Subject: Benchtop glue robot with four syringes

Hello,

We sell dispensing equipment from a catalogue to small assembly shops. Many of them glue moulded rings by hand, one at a time. We want a benchtop four-head glue dispensing robot that runs a bead on four rings at once, and expect to sell 300 a year.

One load is four rings of 62 mm and four of 74 mm outside diameter. The syringes are 30 cc barrels, 25.4 mm across, with Luer lock needles. Users must be able to set the needle spacing from 60 to 90 mm, and level each needle by 2 mm up or down. Travel is 400 x 400 x 100 mm, at 600 mm/s in the plane and 300 mm/s vertically. Work on the fixture weighs up to 10 kg, and tooling at the needles up to 5 kg. Beads should repeat within 0.1 mm.

Two of our time-pressure controllers must ride on the machine, facing the operator. Each is 64 wide, 230 high and 188 mm deep, weighs about 3 kg and gives up to 0.69 MPa. The machine runs from a 230 V socket and shop air.

It has to fit a bench space 900 wide and 850 mm deep, plugs included, under a shelf at 700 mm. Two people lift it into place, so 60 kg is the limit.

Operators load by hand beside the head. We need an emergency stop, needles that stay up when power fails, and finger gaps to ISO 13854 where the head's parts close on each other. Glue will drip, and must not reach the guides. Fixtures change often and must not go on back to front.

Building one should cost us no more than 3,000 euros without the controllers. How you make it is up to you.

Regards,
Product manager, dispensing

**Design reasoning**

**1. Loads first**

I estimate 3 kg for table and fixture, 4 kg for the cross-travelling head and 3 kg for its vertical slide with four holders. With the payloads:

- Fore and aft (Y): 3 + 10 = 13 kg.
- Across (X): 4 + 3 + 5 = 12 kg.
- Vertical (Z): 3 + 5 = 8 kg, or 78 N.

**2. Move the work, not the gantry**

The table runs fore and aft under a fixed gantry. A moving gantry would carry uprights, beam and X drive, about 10 kg, as well as the 12 kg head. At 60 N of drive force, 22 kg accelerates at 2.7 m/s²; the 13 kg table reaches 4.6 m/s². The fixed gantry also gives the controllers a still place at its ends.

**3. Belts in the plane, a screw for the vertical**

A 20-tooth pulley of 3 mm pitch moves its belt 60 mm a turn, so 600 mm/s needs 600 rpm. A 10 mm lead screw would need 3,600 rpm, where a stepper has little torque left, and would cost more. The motors give 0.6 N·m at speed: 2π × 0.6 / 0.060 = 63 N, taken as 60 N. That leaves 5 m/s² on X before friction.

On Z, the same pulley would need 78 N × 9.55 mm = 0.74 N·m just to hold the load. A 10 mm lead screw needs 78 × 0.010 / 2π = 0.124 N·m. The motor's 0.2 N·m at speed gives about 110 N after friction, and its 0.6 N·m power-off brake holds the needles with nearly five times the torque needed.

The Z motor stands behind the screw, joined by a short belt. In line above it, the motor's weight would sit 82.5 mm further forward and the head would be taller.

**4. Share the belt pull with a second bearing**

Each long belt is tensioned to 130 N a run, above the 125 N peak drive force, so no run goes slack. The pulley therefore sees 260 N, several times what a motor this size takes at its shaft end. An arm on the end block carries a second bearing beyond the pulley. At the other end, an M4 screw draws the idler's fork along two dowels.

**5. Guides and frame**

X and Y each have two 15 mm rails, 66 mm apart, with four blocks. The needles are 226 mm ahead of X's rail seats, so 49 N of tooling makes 11 N·m, or 168 N between the rails. That is small for blocks rated in kilonewtons.

The beam is 116 high and 120 deep, with a closed box behind its rails, because the head twists it. The 25 x 120 mm uprights bolt to its ends and to the rear cross member. Two 6 mm dowels at each joint square X to Y without adjustment.

**6. Four needles on one bar**

The 74 mm rings set a 75 mm pitch. Four motorised heads would each add a motor and driver to the cost, so four holders clamp to one slotted 360 mm bar. Holders are 48 mm wide, so pitch can reach (360 − 48) / 3 = 104 mm. The 54 mm barrel adapters set the minimum. A 0.5 mm pitch screw levels each needle by 3 mm either way.

The bar hangs on a 70 x 16 mm slide with 126.5 mm free below its carrier. Tooling at a 118 mm lever bends it by 5.8 N·m × 126.5 mm / (69 GPa × 23,900 mm⁴) = 0.00044 rad, which drops the needles 0.05 mm. A 10 mm slide would drop them about 0.2 mm.

**7. Drips and fingers**

A raised steel cover lies over the Y rails. The carriage hooks round both its edges to reach the table, so no slot opens upward. On the beam, a strip hides the X drive between two 9 mm gaps, through which the head is held.

The U-shaped bar mount stays 25 mm from the Z cover, in front and below, even past the top of the stroke. The fixture sits on one 6 mm and one 8 mm dowel, so it fits one way only.

**8. Leads and air**

Gantry leads rise inside the hollow left upright. A chain of 19 mm bend radius takes two flat leads and two air tubes to the head. The tubes narrow from 6 to 4 mm before it, because 6 mm tube would bend at about three diameters. Each controller feeds two syringes.

The latching stop cuts the glue triggers and sets the Z brake at once. Through a 0.3 s timer on the motion board it then cuts the motor supply, so that the drivers can first brake X and Y. Its second contact cuts the step signals through a timer of its own, in case the relay welds.

**9. Making 300 a year**

- Cross members, Y bed, beam, Y carriage, uprights and crossbar: 6063 extrusions, sawn, then milled for seats, joints and openings. Six dies serve them all. Milling the beam from solid would start with a 20 kg billet.
- End blocks, Z plates and holders: milled 6061 plate.
- Covers, console and cradles: 1.5 mm steel, laser cut and bent, with no press tools.
- Fixture and nests: phenolic laminate, milled and turned.
- Key hole plugs: acetal, turned.
- Bought: motors, drivers, rails, belts, ball screw, bearings, supply, chain, fittings and syringes.

**10. Assembly**

1. Screw the cross members to the bottom plate; fit electrics and console.
2. Build and tension the Y axis on the bench, then bolt it down on its dowels.
3. Fit carriage, cover, table and rear panel.
4. Build the beam; fit right upright and beam, draw the leads through the left upright, then bolt it on.
5. Build the Z head on the X carriage; lay the chain.
6. Hang the crossbar; clamp on the holders.
7. Fit cradles, controllers, side covers, fixture, syringes and tubes.
8. Test earth, stop and homing.

For service, each side cover slides off after two screws.

**11. Check against the brief**

- Travel: met at 400 x 400 x 100 mm. The lowest needle position is 22.5 mm below the fixture's face, so 77.5 mm is usable above it, and a lower Z limit in the controls, taught with each fixture, blocks the rest.
- Speeds and payloads: drive forces suffice; to be tested.
- Repeat within 0.1 mm: missed on the ring, which has 0.4 mm of play on its nest. Nests that centre the rings must be drawn before release, and for these I need the rings' bores and tolerances from you. The robot's own repeat is to be tested. A microstep is 60 / 6,400 = 0.009 mm in the plane.
- Rings: met, four of each, with 1 mm between the large ones.
- Barrels, pitch and level: met; 54 to 104 mm and ±3 mm.
- Controllers: met; both face forward. The crossbar's ends pass 40 mm in front of their knobs, so pressure must be set with the robot stopped. Keeping hands off them while it runs is missed: clear covers over their knobs and keys must enforce this, locked by one key that stops the robot when taken from the console and stays in the lock of an open cover; their room within the 40 mm has to be worked out.
- Supply: met; 230 V and filtered shop air. The robot and each controller have their own mains cord, so a three-way strip comes in the box and one socket feeds them all, at 300 + 2 × 15 = 330 W. The strip lies in the 850 − 741 = 109 mm left behind the machine.
- Space: met; 793 wide, 741 deep over plugs and air port, 600 high.
- Mass: estimated at 57 kg (plates and extrusions 23, sheet steel 10, moving parts 10, controllers 6, the rest 8); to be weighed.
- Emergency stop: fitted; to be tested.
- Loading by hand: there is room, as the fully forward fixture lies 93 mm ahead of the needles. Keeping hands from moving needles and table is missed: an interlocked guard must be added, and its place on the bench worked out.
- Needles stay up: met by the brake, as long as the Z belt holds. If it snaps the slide drops, and the need is missed, so the brake must sit on the screw. Its mounting, its lead and its height, within the 100 mm left under the shelf, have to be worked out. X and Y have none and run out when power fails. After an emergency stop their drivers brake them, at half the drive force so that they keep in step, in about 0.6 / 2.3 = 0.26 s, so the timers delay the cuts of motor supply and step signals by 0.3 s; to be tested. The covers over the knobs and the brake on the screw are not drawn yet, and must be before release.
- Finger gap at the head: met between bar mount and Z cover, at 25 mm. Two 8.5 mm key holes in the slide pass the cover's lower edge and could shear a fingertip, so flush plugs close them, which an M3 screw draws out for service; to be tested. Missed in the beam's 9 mm gaps: a fingertip can enter, and the X carriage stops 265 − 245 = 20 mm from the upright, or 18 mm if it runs on to its buffer, so the beam, and the base with it, must grow by at least 25 − 18 = 7 mm at each end.
- Drips: to be tested.
- Fixture one way only: met.
- Cost: not costed; quotes must be in before the dies are ordered. Belts, motors without encoders, hand-set holders and tool-free sheet parts serve it.

Trade-offs I accept:

- Lost steps go unnoticed until the next homing, so the controls must home before every load.
- The loaded table has forty to sixty times the rotor's inertia, so every move must be ramped.
- A new X belt needs the Z head off; a new Y motor needs the Y bed off.
- Two syringes share one pressure and time setting, and the narrow tube may slow the air pulse, which has to be tried with your controllers.

design.py (build123d, millimetres) builds the pieces and their assembly, and ends with product, the parts list, where each made piece names the folder of its shop programs. Its other words: bodies: what moves as one, the first standing still; joins: how the copies of a body hold; joints: a tree, each at 0 in the pose drawn; loops: pins that close a linkage; couples: gears, screws, belts and cables; cables: drawn only; order: each copy with the way it comes from, and how far; show: about six seconds of the product at work; carries: the load of its use; yearly: how many are made in a year; spec: the ratings, loads, sizes and flows of such a product; drives: what moves each axis; tools: tool points with their payload. Part 1 of 5:

FILE: design.py
"""Benchtop four-head glue dispensing robot: a moving table (Y) under a fixed gantry (X) with an upright slide (Z), 400 x 400 x 100."""

import math

from build123d import *


UP, DOWN, RIGHT, LEFT, BACK, FRONT = (0, 0, 1), (0, 0, -1), (1, 0, 0), (-1, 0, 0), (0, 1, 0), (0, -1, 0)
CUT = Mode.SUBTRACT
SIDES = (-1, 1)

# Metric screws by size
PITCH = {3: 0.5, 4: 0.7, 5: 0.8, 6: 1, 8: 1.25}
CORE = {3: 2.5, 4: 3.3, 5: 4.2, 6: 5, 8: 6.8}
CLEAR = {3: 3.4, 4: 4.5, 5: 5.5, 6: 6.6, 8: 9}
HEAD_D = {3: 5.5, 4: 7, 5: 8.5, 6: 10, 8: 13}
COUNTERBORE = {3: 6, 4: 8, 5: 10, 6: 11.5, 8: 14.5}
HEX_KEY = {3: 2.5, 4: 3, 5: 4, 6: 5, 8: 6}
CLINCH_HOLE, CLINCH_BODY, WASHER = {3: 4.2, 4: 5.4}, {3: (6.3, 1.5), 4: (7.9, 2)}, {3: (3.2, 7, 0.5), 4: (4.3, 9, 0.8)}
LEAD_IN, PRESS, SLIP = 0.4, 0.02, 0.02
FRAME_PIN, HEAD_PIN, FORK_PIN = (6, 16), (4, 12), (4, 16)  # ISO 2338 dowels, each pressed in by half its length
SEAT_STOCK = 0.5  # on the faces of extrusions that are milled flat


def spots(way, points):
    """Places for screws and their holes; way points out of the screw's head."""
    return [Plane(p, z_dir=way).location for p in points]


def pairs(a, b):
    return [(i * a, j * b) for i in SIDES for j in SIDES]


def within(frame, places):
    return [frame * p for p in places]


def seen_from(frame, places):
    return within(frame.inverse(), places)


STROKE, Z_STROKE, OVERRUN = 400, 100, 3
X_NOW, Y_NOW, Z_NOW = -41, 78, 10

# Base; y = 0 is the front of the uprights
SHEET, BEND_R = 1.5, 1.5
SPAN, SHELL_FRONT, SHELL_REAR, SHELL_LOW, DECK, SHOULDER_R = 530, -490, 120, 18, 127, 20
COVER_PLAY, DECK_EDGE = 0.5, 64
SHELL_W = SPAN - 2 * COVER_PLAY
INNER_W = SHELL_W - 2 * SHEET
FLOOR_W = INNER_W - 2 * COVER_PLAY
FOOT_D, FOOT_H, FLOOR_T = 40, 20, 6  # feet and bottom plate
FLOOR = FOOT_H + FLOOR_T
MEMBER_D, MEMBER_H, MEMBER_TOP, MEMBER_LOW, MEMBER_WALL, PORT_BOSS = 120, 80, 8, 8, 4, 8  # cross members
REAR_MEMBER = Pos(0, SHELL_REAR - MEMBER_D / 2, FLOOR)
BULKHEAD_BACK, SPACER_L = SHELL_FRONT + SHEET, 40
FRONT_MEMBER = Pos(0, BULKHEAD_BACK + SPACER_L + MEMBER_D / 2, FLOOR)
MEMBER_PORTS, MEMBER_PINS = [(y, z) for y in (-42, 42) for z in (8, 68)], [(s * 52, 68) for s in SIDES]
FRONT_MEMBER_L = 480  # the side covers' angles pass its ends
DUCT_W, DUCT_H, DUCT_Z = 76, 42, 38  # windows for air and leads through the members
FAN_X, SOCKET_X, INLET_X = -190, 95, 190  # on the rear panel
REAR_DUCTS, FRONT_DUCTS = (FAN_X, -SOCKET_X, SOCKET_X, INLET_X), (SOCKET_X, INLET_X)
DUCT_LEVEL = FLOOR + DUCT_Z
MEMBER_SCREWS = spots(DOWN, [(x, y, -FLOOR_T) for x in (-170, -70, 70, 170) for y in (-22, 22)])
MEMBER_FEET = spots(DOWN, [(s * 225, 0, -FLOOR_T) for s in SIDES])
FLOOR_SCREWS = within(REAR_MEMBER, MEMBER_SCREWS) + within(FRONT_MEMBER, MEMBER_SCREWS)
FEET = within(REAR_MEMBER, MEMBER_FEET) + within(FRONT_MEMBER, MEMBER_FEET)
ANGLE_L, ANGLE_W, ANGLE_H, ANGLE_SLOT, ANGLE_STUD = 50, 19, 25, 10, Pos(-11.5, 0)  # inside the side covers
ANGLES = [Pos(s * INNER_W / 2, y, FLOOR) * Rot(0, 0, 90 - 90 * s) for y in (-45, -325) for s in SIDES]
PEG_D, PEG_NECK, PEG_HEAD = 5, 2, 9  # shoulder screws
PEGS = [Pos((angle * ANGLE_STUD).position) * Pos(0, ANGLE_L / 2 - ANGLE_SLOT) for angle in ANGLES]
COVER_LUG_L, COVER_LUG_W, COVER_LUG_H = 60, 20, 18  # under the deck's rear edge
COVER_LUGS, COVER_LUG_SCREWS = [Pos(s * 200, SHELL_REAR, DECK - SHEET) for s in SIDES], spots(BACK, [(s * 15, SHEET, -10) for s in SIDES])
REAR_SCREWS = spots(BACK, [(x, SHELL_REAR + SHEET, DUCT_LEVEL + z) for x, z in [*pairs(245, 13), (-40, 0), (40, 0)]])
PANEL_PLACE = {name: Plane((x, SHELL_REAR + SHEET, DUCT_LEVEL), x_dir=RIGHT, z_dir=BACK).location
               for name, x in {"fan": FAN_X, "left": -SOCKET_X, "right": SOCKET_X, "inlet": INLET_X}.items()}
FAN_SIZE, FAN_T = 40, 20
FAN_SCREWS = spots(UP, [(x, y, 0) for x, y in pairs(16, 16)])
INLET_W, INLET_H, INLET_DEEP = 47, 27, 45  # IEC C14 module with fuse, switch and filter
PANEL_GRIP = 2.5
INLET_SCREWS = spots(UP, [(s * 29, 0, PANEL_GRIP) for s in SIDES])
PANEL_STUD = Plane((130, SHELL_REAR + SHEET, 115), x_dir=LEFT, z_dir=FRONT).location
SOCKET_D = 12  # GX12 circular socket
FILTER_AT, FILTER_SCREWS = Pos(0, SHELL_REAR + SHEET, 114), spots(BACK, [(s * 27, PANEL_GRIP, 5) for s in SIDES])
PANEL_SCREWS = within(PANEL_PLACE["inlet"], INLET_SCREWS) + within(FILTER_AT, FILTER_SCREWS)

# Console
CONSOLE_W, CONSOLE_FRONT, CONSOLE_KNEE, CONSOLE_APEX, CONSOLE_LOW, CONSOLE_R = 514, -531, 74, 126, 18.5, 13.5
CONSOLE_FLAT = CONSOLE_W / 2 - CONSOLE_R
SLOPE = math.degrees(math.atan2(CONSOLE_APEX - CONSOLE_KNEE, SHELL_FRONT - CONSOLE_FRONT))
SLOPE_FACE = Pos(0, CONSOLE_FRONT, CONSOLE_KNEE) * Rot(SLOPE, 0, 0)
CONTROL_ROW, CONTROL_PITCH, STOP_X, LAMP_X, CONTROL_HOLE = 28, 40, 226, 29, 22.3  # 22 mm panel controls
STOP_AT, START_AT, PURGE_AT, RESET_AT, THUMBWHEEL_AT = (SLOPE_FACE * Pos(STOP_X - k * CONTROL_PITCH, CONTROL_ROW) for k in range(5))
LAMP_AT = SLOPE_FACE * Pos(LAMP_X, CONTROL_ROW)
THUMBWHEEL_W, THUMBWHEEL_H, LAMP_D = 20, 28, 6
PENDANT_AT = Plane((193, CONSOLE_FRONT, 33), x_dir=RIGHT, z_dir=FRONT).location
DSUB_W, DSUB_H, DSUB_SCREWS = 26, 10, 33.3  # D-sub 15
JACK_SCREWS = spots(UP, [(s * DSUB_SCREWS / 2, 0, 0) for s in SIDES])
STRIP_W, STRIP_H, STRIP_T, STRIP_Z = 508, 16, 3, 54
CONSOLE_TOP_SCREWS = spots(BACK, [(x, BULKHEAD_BACK, 111) for x in (-210, -100, 100, 210)])
CONSOLE_LOW_SCREWS = spots(DOWN, [(s * 200, SHELL_FRONT - 12, CONSOLE_LOW) for s in SIDES])
BULKHEAD_SCREWS = spots(DOWN, [(s * 120, SHELL_FRONT + 14, FOOT_H) for s in SIDES])
SPACER_SCREWS = spots(FRONT, [(x, SHELL_FRONT, 93) for x in (-200, 5)])

# Electrics on the bottom plate
SUPPLY_AT, SUPPLY_SIZE = Pos(185, -185, FLOOR), (115, 215, 30)
SUPPLY_SCREWS = spots(DOWN, [(x, y, -FLOOR_T) for x, y in pairs(25, 75)])
DRIVERS, DRIVER_SIZE = [Pos(-180, y, FLOOR) for y in (-80, -180, -280)], (118, 76, 34)  # X, Y, Z
DRIVER_SCREWS = spots(UP, [(s * 55, 0, 3) for s in SIDES])
RELAY_AT, TERMINALS_AT, EARTH_AT = Pos(-40, -130, FLOOR), Pos(60, -130, FLOOR), Pos(135, -35, FLOOR)
EARTH_BAR_AT, EARTH_BAR_T = Pos(90, -16, FLOOR), 9
EARTH_BAR_SCREWS = spots(UP, [(s * 23, 0, EARTH_BAR_T) for s in SIDES])
RELAY_SCREWS = spots(UP, [(s * 30, 0, 3) for s in SIDES])
TERMINAL_SCREWS = spots(UP, [(s * 40, 0, 3) for s in SIDES])
BOARD_W, BOARD_D, BOARD_T, STANDOFF_H = 160, 100, 1.6, 8
BOARD_AT = Pos(0, -245, FLOOR + STANDOFF_H)
BOARD_HOLES = [*pairs(75, 45), (0, -45), (0, 45)]
BOARD_PLUGS = {"24 V": (60, 43), "relay": (41, 43), "fan": (29, 43), "trigger left": (17, 43), "trigger right": (-14, 43),
               "X home": (-28, 43), "Y home": (-43, 43), "Z home": (-58, 43),
               "X driver": (-73, 22), "Y driver": (-73, 0), "Z driver": (-73, -22),
               "lamp": (-58, -43), "program": (-27, -43), "reset": (13, -43), "purge": (25, -43), "start": (37, -43), "stop": (56, -43), "pendant": (73, -18), "brake": (73, 6)}

# Belt axes: x along the stroke, y across, z from the rail seats toward the carriage
AXIS_W, WEB, CHANNEL_W, CHANNEL, SHOULDER, WALL = 116, 10, 34, 4, 1.5, 4
BELT_FLOOR, RIDGE_W = 7.5, 11.6  # the belt's runs lie in the channel, on each side of the sensor's ridge
RAIL_W, RAIL_H, RAIL_PITCH, RAIL_GRIP, RAIL_GAUGE = 15, 10, 40, 5.5, 66  # MGN15
X_RAIL, Y_RAIL, Z_RAIL = 500, 540, 190
BLOCK_L, BLOCK_W, BLOCK_TOP, BLOCK_LOW, BLOCK_HOLES = 42, 32, 16, 4, pairs(10, 12.5)  # MGN15C
BLOCK_GRIP, CARRIAGE_T, X_CARRIAGE_L, X_CARRIAGE_W, Y_CARRIAGE_L = 4.5, 8, 90, 99.4, 138
CARRIAGE_TOP = BLOCK_TOP + CARRIAGE_T
X_BLOCKS = [Pos(x, y) for x, y in pairs(23, RAIL_GAUGE / 2)]
Y_BLOCKS = [Pos(x, y) for x, y in pairs(46, RAIL_GAUGE / 2)]
BLOCK_SCREWS = spots(UP, [(x, y, BLOCK_TOP + BLOCK_GRIP) for x, y in BLOCK_HOLES])
RAILS = [Pos(0, s * RAIL_GAUGE / 2) for s in SIDES]
MOTOR_SIZE, MOTOR_L, MOTOR_PILOT, MOTOR_SHAFT, MOTOR_SHAFT_L, MOTOR_HOLES = 56.4, 56, 38.1, 8, 25, pairs(23.57, 23.57)  # NEMA 23
MOTOR_FLANGE, MOTOR_HOLE, PILOT_PLAY = 5, 5.2, 0.05
MOTOR_IN, IDLER_IN = 27, 29.5  # from the middle of the block at their end
MOTOR_AT, FORK_AT = Pos(-MOTOR_IN, 0, -WEB) * Rot(0, 0, 90), Pos(-IDLER_IN, 0)
MOTOR_SCREWS = spots(DOWN, [(x, y, -MOTOR_FLANGE) for x, y in MOTOR_HOLES])
TEETH, TOOTH_PITCH, TOOTH_DEPTH, PULLEY_D, FLANGE_D, FLANGE_T, HUB_D, HUB_L = 20, 3, 1.2, 18.3, 23, 0.8, 18, 7  # HTD 3M
BELT_W, Z_BELT_W, BELT_T, BELT_FLOAT, BELT_LOW = 15, 9, 1.3, 0.5, 1 - BELT_FLOOR
BELT_MID, WHEEL_H, WHEEL_BOSS = BELT_LOW + BELT_W / 2, BELT_W + 2 * (BELT_FLOAT + FLANGE_T), 0.5
WHEEL_LOW = BELT_MID - WHEEL_H / 2
PULLEY_AT, IDLER_AT = MOTOR_AT * Pos(0, 0, WEB + WHEEL_LOW), FORK_AT * Pos(0, 0, WHEEL_LOW)
BEARING_688, BEARING_626, BEARING_708 = (8, 10.6, 16, 5), (6, 10.2, 19, 6), (8, 12.5, 22, 7)  # bore, inner ring, outside, width
RIM_D, RIM_T = 18, 1.1  # the flange of an F688
ARM_W, ARM_ROOT, ARM_T, ARM_LOW = 23, 6, BEARING_688[3], WHEEL_LOW + WHEEL_H + WHEEL_BOSS
ARM_TOP, SHAFT_BEARING_AT = ARM_LOW + ARM_T, Pos(-MOTOR_IN, 0, ARM_LOW)
FORK_W, FORK_NOSE, FORK_THROAT, FORK_BASE, FORK_FLOOR = 20, 6.5, 12.5, 9, WHEEL_LOW - WHEEL_BOSS
AXLE_D, AXLE_AT, IDLER_SLOT, IDLER_SLACK = 5, Pos(0, 0, 12), 25, 4.5
ANCHOR_L, CLAMP_L, CLAMP_OUT, CLAMP_TOP, GRIP_T, HEEL = 35, 17, 16.5, CARRIAGE_TOP - 0.5, 3.5, 2.5
CLAMP_SCREWS = spots(BACK, [(s * 4.2, CLAMP_OUT, BLOCK_TOP) for s in SIDES])
ANCHOR_SCREWS = spots(UP, [(s * 14, 13.5, BLOCK_TOP + BLOCK_GRIP) for s in SIDES])
FLAG_LANE, FLAG_T, FLAG_L, FLAG_LOW = -1.2, 1, 20, 3
FLAG_SCREWS = spots(DOWN, [(s * 5, -8.5, BLOCK_TOP - FLAG_T) for s in SIDES])
SENSOR_AT = Pos(-STROKE / 2 - 7, FLAG_LANE, -CHANNEL)
SENSOR_SCREWS, SENSOR_SOCKET = spots(UP, [(x, 0, 3) for x in (6.5, 13.5)]), Pos(25, 0, CHANNEL - WEB) * Rot(180, 0, 0)
SOCKET_HOLE, FEED_HOLE, BUSH_WALL = 9, 20, 1
STOP_T, STOP_W, STOP_H, STOP_GAP = 12, 80, 26, 6
X_STOPS, Y_STOPS = ([Rot(0, 0, a) * Pos((STROKE + length + STOP_T) / 2 + STOP_GAP, 0) for a in (0, 180)] for length in (X_CARRIAGE_L, Y_CARRIAGE_L))
STOP_SCREWS = spots(UP, [(0, s * RAIL_GAUGE / 2, 18) for s in SIDES])
BUFFER_L, BUFFER_W, BUFFER_H, BUFFER_SUNK, BUFFER_LOW = 10, 30, 7, 6, BLOCK_TOP + 0.5
BUFFER_AT = Pos(BUFFER_SUNK - BUFFER_L / 2 - STOP_T / 2, 0, BUFFER_LOW)
TONGUE_W, TONGUE_H, SPANNER_W, SPANNER_T = 24, 5, 40, 3
BELT_JACK = spots(RIGHT, [(STOP_T / 2 - SPANNER_T, 0, BELT_MID)])  # draws the fork along the belt's middle line: 2 tighter, 4 slacker
FORK_DOWELS = spots(LEFT, [(-STOP_T / 2, s * 6.5, BELT_MID) for s in SIDES])
Y_SPAN, X_SPAN = (2 * stops[0].position.X - MOTOR_IN - IDLER_IN for stops in (Y_STOPS, X_STOPS))

# Y axis and table
Y_AXIS = Plane((0, -186, FLOOR + MEMBER_H + WEB), x_dir=FRONT, z_dir=UP).location
Y_MID, Y_SEAT = Y_AXIS.position.Y, Y_AXIS.position.Z
Y_CAR = Y_AXIS * Pos(Y_NOW, 0)
BED_L, BED_WALL_H, BED_FLANGE_W, BED_FLANGE_T, BED_LIP = 579, 14, 148, 6, 68
BED_SCREWS = spots(UP, [(x, y, MEMBER_H + BED_FLANGE_T) for x, y in pairs(BED_LIP, 20)])
BED_DOWELS = spots(UP, [(s * BED_LIP, 0, MEMBER_H) for s in SIDES])
COVER_W, COVER_L, COVER_TOP, COVER_SKIRT, COVER_END_T = 130, 606, 154, 12, 12
COVER_ENDS = [Pos(0, Y_MID + s * (BED_L + COVER_END_T) / 2, DECK) * Rot(0, 0, 90 - 90 * s) for s in SIDES]
COVER_SCREWS = spots(UP, [(s * 40, 0, COVER_TOP - DECK) for s in SIDES])
COVER_END_GRIP = 7.5
COVER_END_SCREWS = spots(BACK, [(s * 47, COVER_END_GRIP - COVER_END_T / 2, Y_SEAT - CHANNEL - DECK) for s in SIDES])
Y_CARRIAGE_W, CHEEK_T, CHEEK_R, TABLE_LOW = 154, 10, 7, 158
TABLE_W, TABLE_D, TABLE_T = 180, 190, 10
TABLE_AT = Pos(0, Y_MID - Y_NOW, TABLE_LOW)
TABLE_SCREWS = spots(UP, [(s * (Y_CARRIAGE_W - CHEEK_T) / 2, y, 4.5) for s in SIDES for y in (-55, 0, 55)])
TABLE_GRID = spots(UP, [(30 * i, 40 * j, TABLE_T) for i in range(-2, 3) for j in range(-2, 3)])
FIXTURE_W, FIXTURE_D, FIXTURE_T, FIXTURE_R, NOTCH_W, NEST_SUNK = 320, 190, 10, 6, 12, 2
FIXTURE_AT = TABLE_AT * Pos(0, 0, TABLE_T)
FIXTURE_SCREWS = spots(UP, [(-60, 0, 4.5), (60, 0, 4.5), (0, -80, 4.5), (0, 80, 4.5)])
FIXTURE_PINS, FIXTURE_PLAY = ((6, 16), (8, 16)), 0.1  # two sizes, so that the fixture goes on one way only
FIXTURE_DOWELS = spots(UP, [(s * 45, 0, 0) for s in SIDES])
HEAD_PITCH, ROW = 75, 46
HEAD_XS = [(k - 1.5) * HEAD_PITCH for k in range(4)]
CUPS, DISCS = ([Pos(x, s * ROW, FIXTURE_T - NEST_SUNK) for x in HEAD_XS] for s in (1, -1))
CUP_D, CUP_H, CUP_BORE, CUP_FLOOR, DISC_D, DISC_H, DISC_CHAMFER, DISC_BORE = 59, 16, 48, 9, 69, 8, 0.5, 4.5
CUP_SCREWS, DISC_SCREWS = spots(UP, [(0, 0, 4.5)]), spots(UP, [(s * 28, 0, 4.5) for s in SIDES])

# Gantry
UPRIGHT_T, UPRIGHT_D, UPRIGHT_TOP, UPRIGHT_INNER, UPRIGHT_WALL, GROOVE_Y = 25, 120, 474, 8, 4, 26
UPRIGHTS = {s: Pos(s * SPAN / 2, UPRIGHT_D / 2, SHELL_LOW) for s in SIDES}
UPRIGHT_OUT, CAP_T = SPAN / 2 + UPRIGHT_T, 2
CAP_SCREWS = spots(UP, [(UPRIGHT_INNER - 2 - UPRIGHT_T / 2, s * GROOVE_Y, CAP_T) for s in SIDES])
CAPS = {s: Pos(s * (SPAN / 2 + UPRIGHT_T / 2), UPRIGHT_D / 2, UPRIGHT_TOP - CAP_T) * Rot(0, 0, 90 - 90 * s) for s in SIDES}
BEAM_Z, BEAM_FRONT, LIP_T, BEAM_OPEN, BEAM_STRIP_H, BEAM_STRIP_T = 411, 28, 3, 100, 82, 2
BEAM_BACK, BEAM_TOP = BEAM_FRONT - UPRIGHT_D, BEAM_Z + AXIS_W / 2
X_AXIS = Plane((0, BEAM_FRONT, BEAM_Z), x_dir=RIGHT, z_dir=FRONT).location
X_CAR = X_AXIS * Pos(X_NOW, 0)
BEAM_PORTS = [(s * 51, z) for s in SIDES for z in (-24, -80)]
FOOT_BOLTS = {s: spots((s, 0, 0), [(s * (SPAN / 2 + UPRIGHT_INNER), UPRIGHT_D / 2 + y, FLOOR + z) for y, z in MEMBER_PORTS]) for s in SIDES}
BEAM_BOLTS = {s: spots((s, 0, 0), [(s * (SPAN / 2 + UPRIGHT_INNER), BEAM_FRONT - z, BEAM_Z + y) for y, z in BEAM_PORTS]) for s in SIDES}
BEAM_PINS = [(y, -WEB - 2) for y, _ in BEAM_PORTS[::2]]
FOOT_DOWELS = {s: spots((s, 0, 0), [(s * SPAN / 2, UPRIGHT_D / 2 + y, FLOOR + z) for y, z in MEMBER_PINS]) for s in SIDES}
BEAM_DOWELS = {s: spots((s, 0, 0), [(s * SPAN / 2, BEAM_FRONT - z, BEAM_Z + y) for y, z in BEAM_PINS]) for s in SIDES}
JACK_HOLE, JACK_WAY = 12, spots(RIGHT, [(SPAN / 2, BEAM_FRONT - BELT_MID, BEAM_Z)])  # a nut driver reaches the X belt's jack screw
STRIP_SCREWS = spots(UP, [(0, s * 24, STOP_H + BEAM_STRIP_T) for s in SIDES])
HATCH_L, HATCH_W, HATCH_T, HATCH_OPEN = 130, 114, 2, 88  # over the X motor and the gantry's plugs
HATCH_AT = Pos(-SPAN / 2 + 1 + HATCH_L / 2, 0, BEAM_BACK - HATCH_T)
HATCH_SCREWS = spots(DOWN, [(x, y, 0) for x, y in pairs(HATCH_L / 2 - 12, 51)])
HEAD_SOCKET_D, HEAD_SOCKET_AT, HEAD_PLUG_L = 16, Pos(39, -24) * Rot(180, 0, 0), 36  # GX16 circular socket
RISER_LOW, RISER_TOP = (UPRIGHT_D / 2, DUCT_LEVEL), (72, BEAM_Z + 40)  # lead holes of the left upright
RISER_HOLES = spots(RIGHT, [(-SPAN / 2, *p) for p in (RISER_LOW, RISER_TOP)])
RIB_Y, RIB_T = 45.5, 7
RIB_SCREWS = spots(UP, [(x, y, 37) for x, y in pairs(23, RIB_Y)])
RIB_DOWELS = spots(UP, [(s * 5, s * RIB_Y, CARRIAGE_TOP) for s in SIDES])

# Z head
Z_COVER_W, Z_COVER_FRONT, Z_COVER_BACK, Z_COVER_REAR, Z_COVER_R = 84, -79, 10, 83, 8
Z_COVER_LOW, Z_COVER_STEP, Z_COVER_TOP = -108.5, 46.5, 142.5
HEAD = Pos(X_NOW, -13, 457.5)
Z_COVER_INNER = Z_COVER_W - 2 * SHEET
HEAD_W, BACK_L, FOOT_T, TOP_T, MOTOR_DECK, HEAD_NOSE = Z_COVER_INNER - 2 * COVER_PLAY, 197, 10, 16, 6, -56
TOP_Z, PAD_PLAY, PAD_TOP, PAD_RAMP = BACK_L / 2 + TOP_T, 0.1, -78, 8
Z_AXIS = Plane((0, 0, 0), x_dir=DOWN, z_dir=FRONT).location
Z_BLOCKS = [Z_AXIS * Pos(s * 21.5, 0) for s in SIDES]
Z_FLAG = Z_AXIS * Pos(0, 29.5)
Z_SENSOR = Z_FLAG * Pos(-Z_STROKE / 2 - 7, FLAG_LANE, -CHANNEL)
SCREW_Y, SCREW_D, LEAD, CIRCLIP_BORE, Z_BELT_SPAN = -39, 12, 10, 5.7, 82.5  # ball screw 1210
Z_MOTOR_AT = Pos(0, SCREW_Y + Z_BELT_SPAN, TOP_Z - MOTOR_DECK)
Z_MOTOR_L, BRAKE_D, BRAKE_L, TENSION, Z_TENSION_SEATS = 41, 48, 15, 2, spots(UP, [(x, y, MOTOR_DECK) for x, y in MOTOR_HOLES])
NIP = 0.2  # the fixed bearings stand proud by this, so that the cap clamps them
Z_PULLEY_Z, FIXED_BEARING_Z, FOOT_BEARING_Z = TOP_Z + 5.5, TOP_Z + NIP - 2 * BEARING_708[3], -BACK_L / 2 - BEARING_626[3]
FOOT_FLOAT = 0.5  # the screw's foot slides in its bearing, and the circlip stands this far under it
CIRCLIP_Z = FOOT_BEARING_Z - FOOT_FLOAT
TOP_SCREWS = spots(UP, [(x, 4.5, TOP_Z - 5.5) for x in (-33, -12, 12, 33)])
FOOT_SCREWS = spots(DOWN, [(s * 12, 4.5, -BACK_L / 2 - 4.5) for s in SIDES])
TOP_DOWELS, FOOT_PLATE_DOWELS = spots(UP, [(s * 22.5, 4.5, BACK_L / 2) for s in SIDES]), spots(DOWN, [(s * 33, 4.5, -BACK_L / 2) for s in SIDES])
BEARING_CAP_W, BEARING_CAP_T = 33, 3
BEARING_CAP_AT, BEARING_CAP_SCREWS = Pos(0, SCREW_Y, TOP_Z + NIP), spots(UP, [(x, y, BEARING_CAP_T) for x, y in pairs(12, 12)])
BUMPER_L, BUMPER_W, BUMPER_T, BUMPER_Y = 50, 7, 3, -20  # the carrier's base meets each pad over its whole face
Z_BUMPERS = [Plane((0, BUMPER_Y, s * BACK_L / 2), x_dir=RIGHT, z_dir=(0, 0, s)).location for s in SIDES]
Z_CAR = HEAD * Pos(0, 0, -Z_NOW)
CARRIER_W, CARRIER_L, CARRIER_FRONT, CARRIER_BASE, BRIDGE = 56, 86, -59, -23.8, 7.5
NUT_D, NUT_L, NUT_FLANGE_D, NUT_FLANGE_T, NUT_FLATS = 24, 40, 40, 8, 30
NUT_AT = Pos(0, SCREW_Y, BRIDGE)
NUT_SCREWS = spots(UP, [(x, y, NUT_FLANGE_T) for x, y in pairs(16 * math.cos(math.radians(30)), 16 * math.sin(math.radians(30)))])
SLIDE_W, SLIDE_T, SLIDE_LOW, SLIDE_GRIP, SLIDE_ROW = 70, 16, -169.5, 11.5, 22.5
SLIDE_SCREWS = spots(FRONT, [(s * SLIDE_ROW, CARRIER_FRONT - SLIDE_GRIP, z) for s in SIDES for z in (-1, -35)])
SLIDE_DOWELS = spots(FRONT, [(s * SLIDE_ROW, CARRIER_FRONT, -18) for s in SIDES])
KEY_HOLE, KEY_WAYS = 8.5, spots(FRONT, [(screw.position.X, CARRIER_FRONT, -72) for screw in RIB_SCREWS[::2]])  # to the lower rib screws
TUBE_D, FEED_D, FEED_BORE, TUBE_X, TUBE_Z, CLIP_Y, BRANCH_TURN = 6, 4, 2.5, 46, 100.5, -8, 25
Z_COVER_SCREWS = {s: spots((s, 0, 0), [(s * Z_COVER_W / 2, 4.5, -86.5)]) for s in SIDES}
CLIP_T, CLIP_RISE = 1.5, 9
CLIP_SCREW = spots(RIGHT, [(Z_COVER_W / 2 + CLIP_T - TUBE_X, 0, CLIP_RISE)])
SWIVELS = [Pos(s * TUBE_X, CLIP_Y, TUBE_Z + CLIP_RISE) * Rot(droop, 0, 0) * Pos(0, 0, -CLIP_RISE) for s, droop in zip(SIDES, (2, 9))]
HEAD_CLIPS = [swivel * Rot(0, 0, 90 - 90 * s) for s, swivel in zip(SIDES, SWIVELS)]
FEED_STRAIGHT, FEED_R, FEED_FREE, FEED_IN, BRANCH_L, BRANCH_LEG = 62, 25, 4, 14, 42, 5.5
BRANCH_AT = Pos(FEED_R, -FEED_STRAIGHT) * Rot(0, 0, BRANCH_TURN) * Pos(-FEED_R, -FEED_FREE) * Rot(90, 0, 0)
FEEDS = within(HEAD, SWIVELS)

# Cable chain 12 x 30; its leads lie side by side, the tubes beyond the dividers
LINK_P, LINK_H, LINK_W, LINK_PLATE, LINK_PIN, CHAIN_R, CHAIN_Y = 20, 16, 37.6, 1.8, 4, 19, 93
DIVIDER_Y, DIVIDER_T, TUBE_LANE, MOTOR_LANE, HOME_LANE, LANE_OUT = 10, 1, 12.75, -3, 7, 2
LINKS, FIXED_LINKS, CHAIN_START, CHAIN_END = 14, 12, 20, 24
CHAIN_LOW = BEAM_TOP + LINK_H / 2
LINK_BEND = 2 * math.degrees(math.asin(LINK_P / 2 / CHAIN_R))
FIXED_RUN_AT = Pos(CHAIN_START - FIXED_LINKS * LINK_P, CHAIN_Y, CHAIN_LOW)
FIXED_RUN_SCREWS = spots(UP, [(-15, s * 5, -LINK_H / 2 + LINK_PLATE) for s in SIDES])
CHAIN_END_AT = Pos(X_NOW + CHAIN_END, CHAIN_Y, CHAIN_LOW + 2 * CHAIN_R)
CHAIN_END_SCREWS = spots(UP, [(x, 0, -LINK_H / 2 + LINK_PLATE) for x in (-22, -15)])
BRACKET_W, BRACKET_T, BRACKET_H = 40, 3, 25
BRACKET_AT = Pos(X_NOW, HEAD.position.Y + Z_COVER_BACK, CHAIN_END_AT.position.Z - LINK_H / 2)
BRACKET_SCREWS = spots(BACK, [(s * 12, BRACKET_T, -17) for s in SIDES])
BEAM_CLIPS = [Pos(x, UPRIGHT_D + TUBE_X - Z_COVER_W / 2, BEAM_Z + 20) * Rot(0, 0, 90) for x in (-110, 40, 190)]

# Crossbar and holders; their origin lies on the middle line of the bar's front face
BAR_L, BAR_H, BAR_T, BAR_SHIFT, HOLDER_SHIFT = 360, 30, 15, 5, 35
SLOT_OPEN, SLOT_LIP, SLOT_W, SLOT_DEEP = 6.2, 2, 11, 7
FINGER = 25  # ISO 13854: what stays free between the Z cover and the bar mount, in front and below
MOUNT_T, MOUNT_FOOT, MOUNT_GRIP = 6, 14, 20
BAR_Y, BAR_Z = Z_COVER_FRONT - FINGER - MOUNT_T - BAR_T, SLIDE_LOW + BAR_H / 2
BAR = Z_CAR * Pos(0, BAR_Y, BAR_Z)
MOUNT_FLOOR, MOUNT_REAR = Z_COVER_LOW - FINGER - Z_STROKE / 2 - OVERRUN - BAR_Z, CARRIER_FRONT - BAR_Y
BAR_SCREWS = spots(BACK, [(x, BAR_T + MOUNT_T, 10) for x in (-24, 0, 24)]) + spots(BACK, [(x, BAR_T + MOUNT_T, 0) for x in (-12, 12)])
MOUNT_SCREWS = spots(DOWN, [(x, MOUNT_REAR - SLIDE_T / 2, -BAR_H / 2 - MOUNT_GRIP) for x in (-16, 0, 16)])
MOUNT_DOWELS = spots(DOWN, [(s * 28, MOUNT_REAR - SLIDE_T / 2, -BAR_H / 2) for s in SIDES])
HOLDERS = [BAR * Pos(x + HOLDER_SHIFT, 0) for x in HEAD_XS]
SADDLE_W, SADDLE_T, SADDLE_LOW, SADDLE_TOP, BRIDGE_LOW, GUIDE_W, GUIDE_H = 48, 10, -38, 19, 13, 16, 3
SLIDER_FRONT, SLIDER_LOW, SLIDER_TOP, LEVEL, LEVEL_Y, LEVEL_D, LEVEL_PITCH = -25, -40, 8, 3, -18.5, 5, 0.5
KEY_X = 18.5  # a key passes beside the barrel's ring
SADDLE_SCREWS = spots(FRONT, [(s * KEY_X, -5.5, 0) for s in SIDES])
LOCK_SCREWS = spots(FRONT, [(s * KEY_X, SLIDER_FRONT, -29) for s in SIDES])
SADDLE_SPARES = spots(LEFT, [(-SADDLE_W / 2, -SADDLE_T / 2, z) for z in (-7, -16)])  # M3, for a valve's bracket
SLIDER_SPARES = spots(LEFT, [(-SADDLE_W / 2, (SLIDER_FRONT - SADDLE_T) / 2, -10)])
BARREL_Y, BARREL_D, BARREL_BORE, BARREL_L, BARREL_TOP, FLANGE_H = -60, 25.4, 22.6, 118.5, 43, 2.5  # 30 cc barrel
BACK_PLATE_W, BACK_PLATE_T, BACK_PLATE_LOW, BACK_PLATE_TOP, RING_T = 28, 9, -65, -2, 10
BACK_PLATE_SCREWS = spots(FRONT, [(s * 7, SLIDER_FRONT - 5.5, z) for s in SIDES for z in (-17, -31)])
RING_SCREWS = spots(UP, [(s * 8, SLIDER_FRONT - BACK_PLATE_T / 2, BACK_PLATE_TOP + 6.5) for s in SIDES])
SEAT_SCREWS = spots(DOWN, [(s * 8, SLIDER_FRONT - BACK_PLATE_T / 2, BACK_PLATE_LOW - 6.5) for s in SIDES])
THUMB_L, NEEDLE_TIP, ADAPTER_TOP = 16, -97.5, 68
THUMB_AT = Plane((0, BARREL_Y - BARREL_D / 2 - THUMB_L, BACK_PLATE_TOP + RING_T / 2), z_dir=FRONT).location
SYRINGE = Pos(0, BARREL_Y)
NOZZLE_D, SEAT_D, NOSE_SCREW_L = 10.5, 19.5, 6
NOSE_SCREW = spots(FRONT, [(0, BARREL_Y - NOZZLE_D / 2 - NOSE_SCREW_L, BACK_PLATE_LOW - 6.5)])

# Controllers, on their sides in cradles
HANGER_T, HANGER_H, HANGER_LIP = 2, 200, 13
HANGERS = {s: Pos(s * UPRIGHT_OUT, 0, UPRIGHT_TOP - HANGER_H / 2) * Rot(0, 90 - 90 * s, 0) for s in SIDES}
HANGER_HOLES = [(HANGER_T, y, z) for y in (20, 94) for z in (-70, -20, 20, 70)]
HANGER_SCREWS = {s: within(HANGERS[s], spots(RIGHT, [p for p in HANGER_HOLES if s * p[2] > 0])) for s in SIDES}
CRADLE_W, CRADLE_D, CRADLE_H, CRADLE_FRONT_H, CRADLE_REAR_H, CRADLE_OPEN, CRADLE_SILL = 98, 196, 95, 82, 25, 66, 10
CRADLES = {s: Pos(s * (UPRIGHT_OUT + HANGER_T + CRADLE_W / 2), -48, UPRIGHT_TOP - HANGER_H) for s in SIDES}
CASE_W, CASE_H, CASE_D, CASE_R, CASE_T = 64, 230, 188, 8, 1.2
CASE_AT = Pos(-5, 3, SHEET)
CASE_SCREWS = spots(DOWN, [(0, y, -SHEET) for y in (40, 150)])
CONTROLLERS = {s: CRADLES[s] * CASE_AT for s in SIDES}
GAUGE_Z, KNOB_Z, KEYPAD_Z, PORT_Z, PORT_X, OUTLET_L = 64, 118, 180, 22, 16, 32
REDUCER_L, REDUCER_WAYS = 36, {-1: (45, 30, 100), 1: (61, 90, 70)}  # in each controller's tube, from 6 to 4 mm
REDUCERS = [CONTROLLERS[s] * Plane(REDUCER_WAYS[s], z_dir=BACK).location for s in SIDES]
KEYS = [(-9, 21), (8.5, 21), (8.5, 6.5), (8.5, -8), (8.5, -22.5)]


def block(x0, x1, y0, y1, z0, z1, mode=Mode.ADD):
    with Locations(((x0 + x1) / 2, (y0 + y1) / 2, (z0 + z1) / 2)):
        Box(abs(x1 - x0), abs(y1 - y0), abs(z1 - z0), mode=mode)


def slab(w, d, z0, z1, r=0, at=Location(), mode=Mode.ADD):
    """A rectangle about the z axis of at, with corners of radius r, from z0 to z1."""
    with BuildSketch(Plane(at).offset(z0)) as outline:
        RectangleRounded(w, d, r) if r else Rectangle(w, d)
    extrude(outline.sketch, z1 - z0, mode=mode)


def rod(d, z0, z1, places=(Location(),), mode=Mode.ADD):
    with Locations(*[p * Pos(0, 0, (z0 + z1) / 2) for p in places]):
        Cylinder(d / 2, abs(z1 - z0), mode=mode)


def prism(flats, z0, z1, mode=Mode.ADD):
    with BuildSketch(Plane.XY.offset(z0)) as hexagon:
        RegularPolygon(flats / 2, 6, major_radius=False)
    extrude(hexagon.sketch, z1 - z0, mode=mode)


def turned(*profile, mode=Mode.ADD):
    """A body of revolution about z, through (diameter, z)."""
    with BuildSketch(Plane.XZ) as section:
        Polygon(*[(d / 2, z) for d, z in profile], align=None)
    revolve(section.sketch, Axis.Z, mode=mode)


def drill(places, d, z0, z1):
    rod(d, z0, z1, places, CUT)


def sink(places, d, depth, z=0):
    """A 90 degree cone, d across at z."""
    with Locations(*[p * Pos(0, 0, z - depth / 2) for p in places]):
        Cone(d / 2 - depth, d / 2, depth, mode=CUT)


def clearance(places, size, grip, sunk=0):
    """Holes for screws that bear at their places; with sunk, in counterbores."""
    drill(places, CLEAR[size], -grip, 0)
    if sunk:
        drill(places, COUNTERBORE[size], 0, sunk)


def countersunk(places, size, grip):
    drill(places, CLEAR[size], -grip, 0)
    sink(places, 2.24 * size, (2.24 * size - CLEAR[size]) / 2)


def tapped(places, size, grip, depth, blind=True):
    """Threads that begin grip under the screws' heads; a blind one has its tapping hole three pitches deeper."""
    drill(places, size, -grip - depth, -grip)
    if blind:
        drill(places, CORE[size], -grip - depth - 3 * PITCH[size], -grip - depth)


def dowel_holes(places, pin, pressed, depth=0):
    """Reamed from the joint's face at the places: back into the piece that keeps the dowels, or on into the one that slips over them.
    Without a depth they are blind, and drilled deeper than reamed."""
    d, length = pin
    sign, reamed = -1 if pressed else 1, depth or length / 2 + 1
    drill(places, d - PRESS if pressed else d + SLIP, 0, sign * reamed)
    if not depth:
        drill(places, d - 0.2, sign * reamed, sign * (reamed + 1.5))


def slots(places, length, width, z0, z1, turn=0):
    for place in places:
        with BuildSketch(Plane(place).offset(z0)) as slot:
            SlotCenterToCenter(length, width, rotation=turn)
        extrude(slot.sketch, z1 - z0, mode=CUT)


def folded(plane, half_width, *outside, t=SHEET, r=BEND_R, offset_by=0):
    """Bent sheet along the outside corners, with its metal to their left, half_width to each side of the plane."""
    with BuildSketch(plane.offset(offset_by)) as section:
        with BuildLine():
            FilletPolyline(*outside, radius=r + t)
            offset(amount=t, side=Side.LEFT)
        make_face()
    extrude(section.sketch, half_width, both=True)


def each(frames, places):
    return [f * p for f in frames for p in places]


def rail_screws(length):
    count = (length - 10) // RAIL_PITCH + 1
    return spots(UP, [((k - (count - 1) / 2) * RAIL_PITCH, 0, RAIL_GRIP) for k in range(count)])


# Base

def make_bottom_plate():
    """Carries the electrics"""
    with BuildPart() as plate:
        block(-FLOOR_W / 2, FLOOR_W / 2, BULKHEAD_BACK + 0.5, SHELL_REAR, FOOT_H, FLOOR)
        slots([Pos(x, -55, FOOT_H) for x in range(-100, 101, 20)], 50, 7, 0, FLOOR_T, 90)
        clearance(FLOOR_SCREWS, 5, FLOOR_T)
        clearance(FEET, 8, FLOOR_T)
        clearance(BULKHEAD_SCREWS + within(SUPPLY_AT, SUPPLY_SCREWS), 4, FLOOR_T)
        tapped(each(DRIVERS, DRIVER_SCREWS) + within(RELAY_AT, RELAY_SCREWS) + within(TERMINALS_AT, TERMINAL_SCREWS), 4, 3, FLOOR_T, False)
        tapped([EARTH_AT, *PEGS], 4, 0, FLOOR_T, False)
        tapped(within(EARTH_BAR_AT, EARTH_BAR_SCREWS), 4, EARTH_BAR_T, FLOOR_T, False)
        tapped([BOARD_AT * Pos(p) for p in BOARD_HOLES], 3, STANDOFF_H, FLOOR_T, False)
    return plate.part


def member_section(stock=0):
    """Box extrusion with four M8 screw ports; its upper corners are solid, for dowels."""
    with BuildSketch(Plane.YZ) as section:
        Rectangle(MEMBER_D, MEMBER_H + stock, align=(Align.CENTER, Align.MIN))
        with Locations((0, (MEMBER_LOW + MEMBER_H - MEMBER_TOP) / 2)):
            Rectangle(2 * (MEMBER_PORTS[-1][0] - PORT_BOSS), MEMBER_H - MEMBER_TOP - MEMBER_LOW, mode=CUT)
        with Locations((0, DUCT_Z)):
            Rectangle(MEMBER_D - 2 * MEMBER_WALL, DUCT_H + 2, mode=CUT)
        with Locations(*MEMBER_PORTS):
            Circle(CORE[8] / 2, mode=CUT)
        with Locations(*[(s * (MEMBER_D / 2 - 7.5), MEMBER_LOW + 1) for s in SIDES]):
            Rectangle(7, 8, mode=CUT)
    return section.sketch


def cross_member(length, ducts):
    extrude(member_section(), length / 2, both=True)
    for x in ducts:
        slab(DUCT_W, DUCT_H, -MEMBER_D / 2, MEMBER_D / 2, 6, Pos(x, 0, DUCT_Z) * Rot(90, 0, 0), CUT)
    tapped(MEMBER_SCREWS, 5, FLOOR_T, MEMBER_LOW, False)
    tapped(MEMBER_FEET, 8, FLOOR_T, MEMBER_LOW, False)
    tapped(BED_SCREWS, 5, BED_FLANGE_T, MEMBER_TOP, False)


FORK_RELIEF = 4


def make_front_member():
    """Bears the front of the Y bed"""
    fork = (FRONT_MEMBER.inverse() * Y_AXIS * Y_STOPS[0] * FORK_AT).position
    with BuildPart() as member:
        cross_member(FRONT_MEMBER_L, FRONT_DUCTS)
        slab(IDLER_SLOT + 3, 2 * (FORK_NOSE + 2 * IDLER_SLACK), MEMBER_H - FORK_RELIEF, MEMBER_H, 6, Pos(0, fork.Y), CUT)
        block(-IDLER_SLOT / 2 - 1.5, IDLER_SLOT / 2 + 1.5, -MEMBER_D / 2, fork.Y, MEMBER_H - FORK_RELIEF, MEMBER_H, CUT)
        tapped(seen_from(FRONT_MEMBER, SPACER_SCREWS), 4, SHEET + SPACER_L, 7.5)
    return member.part


WELL_W, WELL_FRONT, WELL_REAR, WINDOW_W = 64, 37, 29.5, 50  # round the Y motor's axis
PORT_THREAD, PORT_REAM = 24, 11  # in the ends of the extrusions


def make_rear_member():
    """Ties the uprights together, and lets the Y motor hang inside it, with a window to its plug"""
    motor = (REAR_MEMBER.inverse() * Y_AXIS * Y_STOPS[1] * MOTOR_AT).position
    with BuildPart() as member:
        cross_member(SPAN, REAR_DUCTS)
        slab(WELL_W, WELL_FRONT + WELL_REAR, DUCT_Z, MEMBER_H, 7, Pos(0, motor.Y + (WELL_REAR - WELL_FRONT) / 2), CUT)
        slab(WINDOW_W, DUCT_H, 0, MEMBER_D / 2, 6, Pos(0, 0, DUCT_Z) * Rot(90, 0, 0), CUT)
        tapped(seen_from(REAR_MEMBER, FOOT_BOLTS[-1] + FOOT_BOLTS[1]), 8, UPRIGHT_INNER, PORT_THREAD, False)
        tapped(seen_from(REAR_MEMBER, REAR_SCREWS), 4, SHEET, MEMBER_WALL, False)
        dowel_holes(seen_from(REAR_MEMBER, FOOT_DOWELS[-1] + FOOT_DOWELS[1]), FRAME_PIN, True, PORT_REAM)
        dowel_holes(BED_DOWELS, FRAME_PIN, True, MEMBER_TOP)
    return member.part


def shell_outline(inset, low):
    with BuildSketch(Plane.XZ) as outline:
        with Locations((0, (DECK - inset + low) / 2)):
            Rectangle(SHELL_W - 2 * inset, DECK - inset - low)
        fillet(outline.vertices().group_by(Axis.Y)[-1], SHOULDER_R - inset)
    return outline.sketch


def side_cover(side):
    """Half the deck and one side. Its edge lies in the Y bed's groove; without its two screws in the rear panel it slides forward past the upright and comes off."""
    corners = [(side * SHELL_W / 2, SHELL_LOW), (side * SHELL_W / 2, DECK), (side * DECK_EDGE, DECK)]
    folded(Plane.XZ, (SHELL_REAR - SHELL_FRONT) / 2, *corners[::side], r=SHOULDER_R - SHEET, offset_by=-(SHELL_REAR + SHELL_FRONT) / 2)
    block(0, side * SPAN, -COVER_PLAY, SHELL_REAR, 0, DECK - SHOULDER_R, CUT)  # behind the upright


def make_left_cover():
    with BuildPart() as left:
        side_cover(-1)
    return left.part


def make_right_cover():
    with BuildPart() as right:
        side_cover(1)
    return right.part


def make_cover_angle():
    """Spot-welded inside a side cover, it slides under the head of a peg; a slot at each end serves either side. The rear ones take the earth studs"""
    lane, gap = ANGLE_STUD.position.X, PEG_D + 0.4
    with BuildPart() as angle:
        folded(Plane.XZ, ANGLE_L / 2, (-ANGLE_W, 0), (0, 0), (0, ANGLE_H))
        slots([Pos(lane, s * ANGLE_L / 2) for s in SIDES], 2 * (ANGLE_SLOT + 1), gap, 0, SHEET, 90)
        for s in SIDES:
            slab(gap + 1.5, gap + 1.5, 0, SHEET, at=Pos(lane, s * ANGLE_L / 2) * Rot(0, 0, 45), mode=CUT)  # leads the peg in
        drill([ANGLE_STUD], 4, 0, SHEET)
    return angle.part


def make_cover_lug():
    """Spot-welded under a side cover's deck; two screws draw it against the rear panel"""
    with BuildPart() as lug:
        folded(Plane.YZ, COVER_LUG_L / 2, (0, -COVER_LUG_H), (0, 0), (-COVER_LUG_W, 0))
        drill(COVER_LUG_SCREWS, CLINCH_HOLE[4], -2 * SHEET, -SHEET)
    return lug.part


def make_bulkhead():
    """Closes the front between the side covers, and shows as a rim round the console."""
    tab, relief = 25, 2
    with BuildPart() as bulkhead:
        extrude(Pos(0, SHELL_FRONT) * shell_outline(SHEET + COVER_PLAY, SHELL_LOW), SHEET, dir=BACK)
        block(-CONSOLE_W / 2 + 8, CONSOLE_W / 2 - 8, SHELL_FRONT, BULKHEAD_BACK, 0, FOOT_H + 5, CUT)
        for screw in BULKHEAD_SCREWS:
            block(screw.position.X - tab - relief, screw.position.X + tab + relief, SHELL_FRONT, BULKHEAD_BACK, 0, FLOOR + 5, CUT)
            folded(Plane.YZ, tab, (SHELL_FRONT, FLOOR + 8), (SHELL_FRONT, FLOOR), (SHELL_FRONT + 22, FLOOR), offset_by=screw.position.X)
        for screw in CONSOLE_LOW_SCREWS:
            folded(Plane.YZ, tab, (SHELL_FRONT - 19, FOOT_H), (BULKHEAD_BACK, FOOT_H), (BULKHEAD_BACK, FOOT_H + 8), offset_by=screw.position.X)
        slab(232, 52, -SHEET, 0, 4, Pos(132, SHELL_FRONT, 70) * Rot(90, 0, 0), CUT)  # behind the controls
        clearance(CONSOLE_TOP_SCREWS + SPACER_SCREWS, 4, SHEET)
        drill(CONSOLE_LOW_SCREWS, CLINCH_HOLE[4], -2 * SHEET, -SHEET)
        drill(BULKHEAD_SCREWS, CLINCH_HOLE[4], -FLOOR_T - SHEET, -FLOOR_T)
    return bulkhead.part


def cheek(side):
    """Rolled over into the slope, welded to the console, and ground flush."""
    length = math.hypot(CONSOLE_APEX - CONSOLE_KNEE, SHELL_FRONT - CONSOLE_FRONT) - (BEND_R + SHEET) / math.tan(math.radians(90 - SLOPE) / 2)
    with BuildPart(mode=Mode.PRIVATE) as room:
        block(side * CONSOLE_FLAT, side * CONSOLE_W, CONSOLE_FRONT, SHELL_FRONT - SHEET, CONSOLE_LOW, DECK)
        split(bisect_by=Plane(SLOPE_FACE * Pos(0, length) * Rot(90, 0, 0)))
    with BuildLine(Plane(SLOPE_FACE * Pos(0, length + 5) * Rot(90, 0, 0)), mode=Mode.PRIVATE) as edge:
        FilletPolyline((side * (CONSOLE_FLAT - 1), 0), (side * CONSOLE_W / 2, 0), (side * CONSOLE_W / 2, -DECK), radius=CONSOLE_R)
    down = -Plane(SLOPE_FACE).y_dir * 2 * DECK
    for skin in (f for e in edge.edges() for f in (Face.extrude(e, down) & room.part or Compound()).faces()):
        add(Solid.thicken(skin, -SHEET if skin.normal_at().X * side > 0 else SHEET))


def make_left_cheek():
    with BuildPart() as left:
        cheek(-1)
    return left.part


def make_right_cheek():
    with BuildPart() as right:
        cheek(1)
    return right.part

def make_console():
    inner, lean = CONSOLE_R - SHEET, math.cos(math.radians(SLOPE))
    waist = CONSOLE_KNEE - CONSOLE_R / lean
    with BuildPart() as console:
        folded(Plane.YZ, CONSOLE_FLAT, (SHELL_FRONT, 98), (SHELL_FRONT, CONSOLE_APEX), (CONSOLE_FRONT, CONSOLE_KNEE), (CONSOLE_FRONT, waist))
        folded(Plane.YZ, CONSOLE_FLAT + inner, (CONSOLE_FRONT, waist), (CONSOLE_FRONT, CONSOLE_LOW), (SHELL_FRONT - 1, CONSOLE_LOW))
        with BuildSketch(Plane.XZ.offset(-CONSOLE_FRONT)):
            with Locations(*[(s * CONSOLE_FLAT, waist) for s in SIDES]):
                Ellipse(inner, inner / lean)
        extrude(amount=-SHEET)
        drill([STOP_AT, START_AT, PURGE_AT, RESET_AT], CONTROL_HOLE, -SHEET, 0)
        drill([LAMP_AT], LAMP_D + 0.2, -SHEET, 0)
        slab(THUMBWHEEL_W + 0.4, THUMBWHEEL_H + 0.4, -SHEET, 0, at=THUMBWHEEL_AT, mode=CUT)
        slab(DSUB_W, DSUB_H, -SHEET, 0, 3, PENDANT_AT, CUT)
        drill(within(PENDANT_AT, JACK_SCREWS), 3.2, -SHEET, 0)
        drill(CONSOLE_TOP_SCREWS, CLINCH_HOLE[4], -2 * SHEET, -SHEET)
        clearance(CONSOLE_LOW_SCREWS, 4, SHEET)
    return console.part


def make_red_strip():
    with BuildPart() as strip:
        slab(STRIP_W, STRIP_H, 0, STRIP_T)
    return strip.part


def make_rear_panel():
    with BuildPart() as panel:
        extrude(Pos(0, SHELL_REAR) * shell_outline(0, SHELL_LOW), SHEET, dir=BACK)
        clearance(REAR_SCREWS + each(COVER_LUGS, COVER_LUG_SCREWS), 4, SHEET)
        clearance(within(PANEL_PLACE["fan"], FAN_SCREWS), 3, SHEET)
        for x in range(-15, 16, 6):
            slots([PANEL_PLACE["fan"] * Pos(x, 0)], 30 - abs(x) * 0.8, 3.5, -SHEET, 0, 90)
        slab(INLET_W + 0.6, INLET_H + 0.6, -SHEET, 0, at=PANEL_PLACE["inlet"], mode=CUT)
        drill(PANEL_SCREWS, CLINCH_HOLE[3], -2 * SHEET - PANEL_GRIP, 0)
        drill([PANEL_STUD], 4, 0, SHEET)
        drill([PANEL_PLACE["left"], PANEL_PLACE["right"]], SOCKET_D + 0.2, -SHEET, 0)
    return panel.part


def make_motion_board():
    with BuildPart() as board:
        slab(BOARD_W, BOARD_D, 0, BOARD_T)
        drill([Pos(p) for p in BOARD_HOLES], 3.2, 0, BOARD_T)
    return board.part


# Pieces of both belt axes

def axis_web(half_section, stock=0):
    """The web that both extrusions share, as extruded: the belt's channel between two lands for the rails."""
    with BuildSketch(Plane.YZ) as section:
        Polygon((0, -BELT_FLOOR), (0, -WEB - stock), *half_section, (AXIS_W / 2 - WALL, SHOULDER), (CHANNEL_W / 2, SHOULDER), (CHANNEL_W / 2, -BELT_FLOOR), align=None)
        mirror(about=Plane.YZ)
        with Locations((FLAG_LANE, -CHANNEL)):
            Rectangle(RIDGE_W, WEB - CHANNEL, align=(Align.CENTER, Align.MAX))
    return section.sketch


def axis_seats(length, rail_length, stops):
    """Rail seats, each against a shoulder, the bore for the motor's pilot, an open slot for the idler's fork, and the holes for sensor and blocks."""
    motor, fork = stops[1] * MOTOR_AT, stops[0] * FORK_AT
    slab(length, RAIL_GAUGE + RAIL_W, 0, SHOULDER, mode=CUT)
    tapped(each(RAILS, rail_screws(rail_length)), 3, RAIL_GRIP, WEB, False)
    tapped(each(stops, STOP_SCREWS), 4, STOP_SCREWS[0].position.Z, WEB, False)
    drill([motor], MOTOR_PILOT + PILOT_PLAY, 0, WEB)
    tapped(within(motor, MOTOR_SCREWS), 5, MOTOR_FLANGE, WEB, False)
    slots([Pos(length / 2, 0)], length - 2 * (fork.position.X - IDLER_SLACK), IDLER_SLOT, -WEB, -CHANNEL)
    tapped(within(SENSOR_AT, SENSOR_SCREWS), 3, 3, WEB - CHANNEL, False)
    drill([SENSOR_AT * SENSOR_SOCKET], SOCKET_HOLE, CHANNEL - WEB, 0)


def bed_section(stock=0):
    """Each wall has a groove for the edge of a side cover."""
    edge, flange, root, ledge = AXIS_W / 2, BED_FLANGE_W / 2, DECK_EDGE - 1.5, DECK - SHEET - Y_SEAT
    roof = ledge + SHEET + COVER_PLAY
    return axis_web([(flange, -WEB - stock), (flange, BED_FLANGE_T - WEB), (edge, BED_FLANGE_T - WEB), (edge, ledge - 3), (BED_LIP, ledge - 3), (BED_LIP, ledge), (root, ledge),
                     (root, roof), (BED_LIP, roof), (BED_LIP, BED_WALL_H), (edge - WALL, BED_WALL_H)], stock)


def make_y_bed():
    with BuildPart() as bed:
        extrude(bed_section(), BED_L / 2, both=True)
        axis_seats(BED_L, Y_RAIL, Y_STOPS)
        screws = seen_from(Y_AXIS, each([REAR_MEMBER, FRONT_MEMBER], BED_SCREWS))
        dowels = seen_from(Y_AXIS, within(REAR_MEMBER, BED_DOWELS))
        clearance(screws, 5, BED_FLANGE_T)
        dowel_holes(dowels, FRAME_PIN, False, BED_FLANGE_T)
        drill(screws + each(dowels, [Pos(0, 0, BED_FLANGE_T)]), COUNTERBORE[5], 0, BED_WALL_H + WEB)  # notches the lips, for the screws' heads and the reamer
        tapped(seen_from(Y_AXIS, each(COVER_ENDS, COVER_END_SCREWS)), 4, COVER_END_GRIP, 10)
    return bed.part
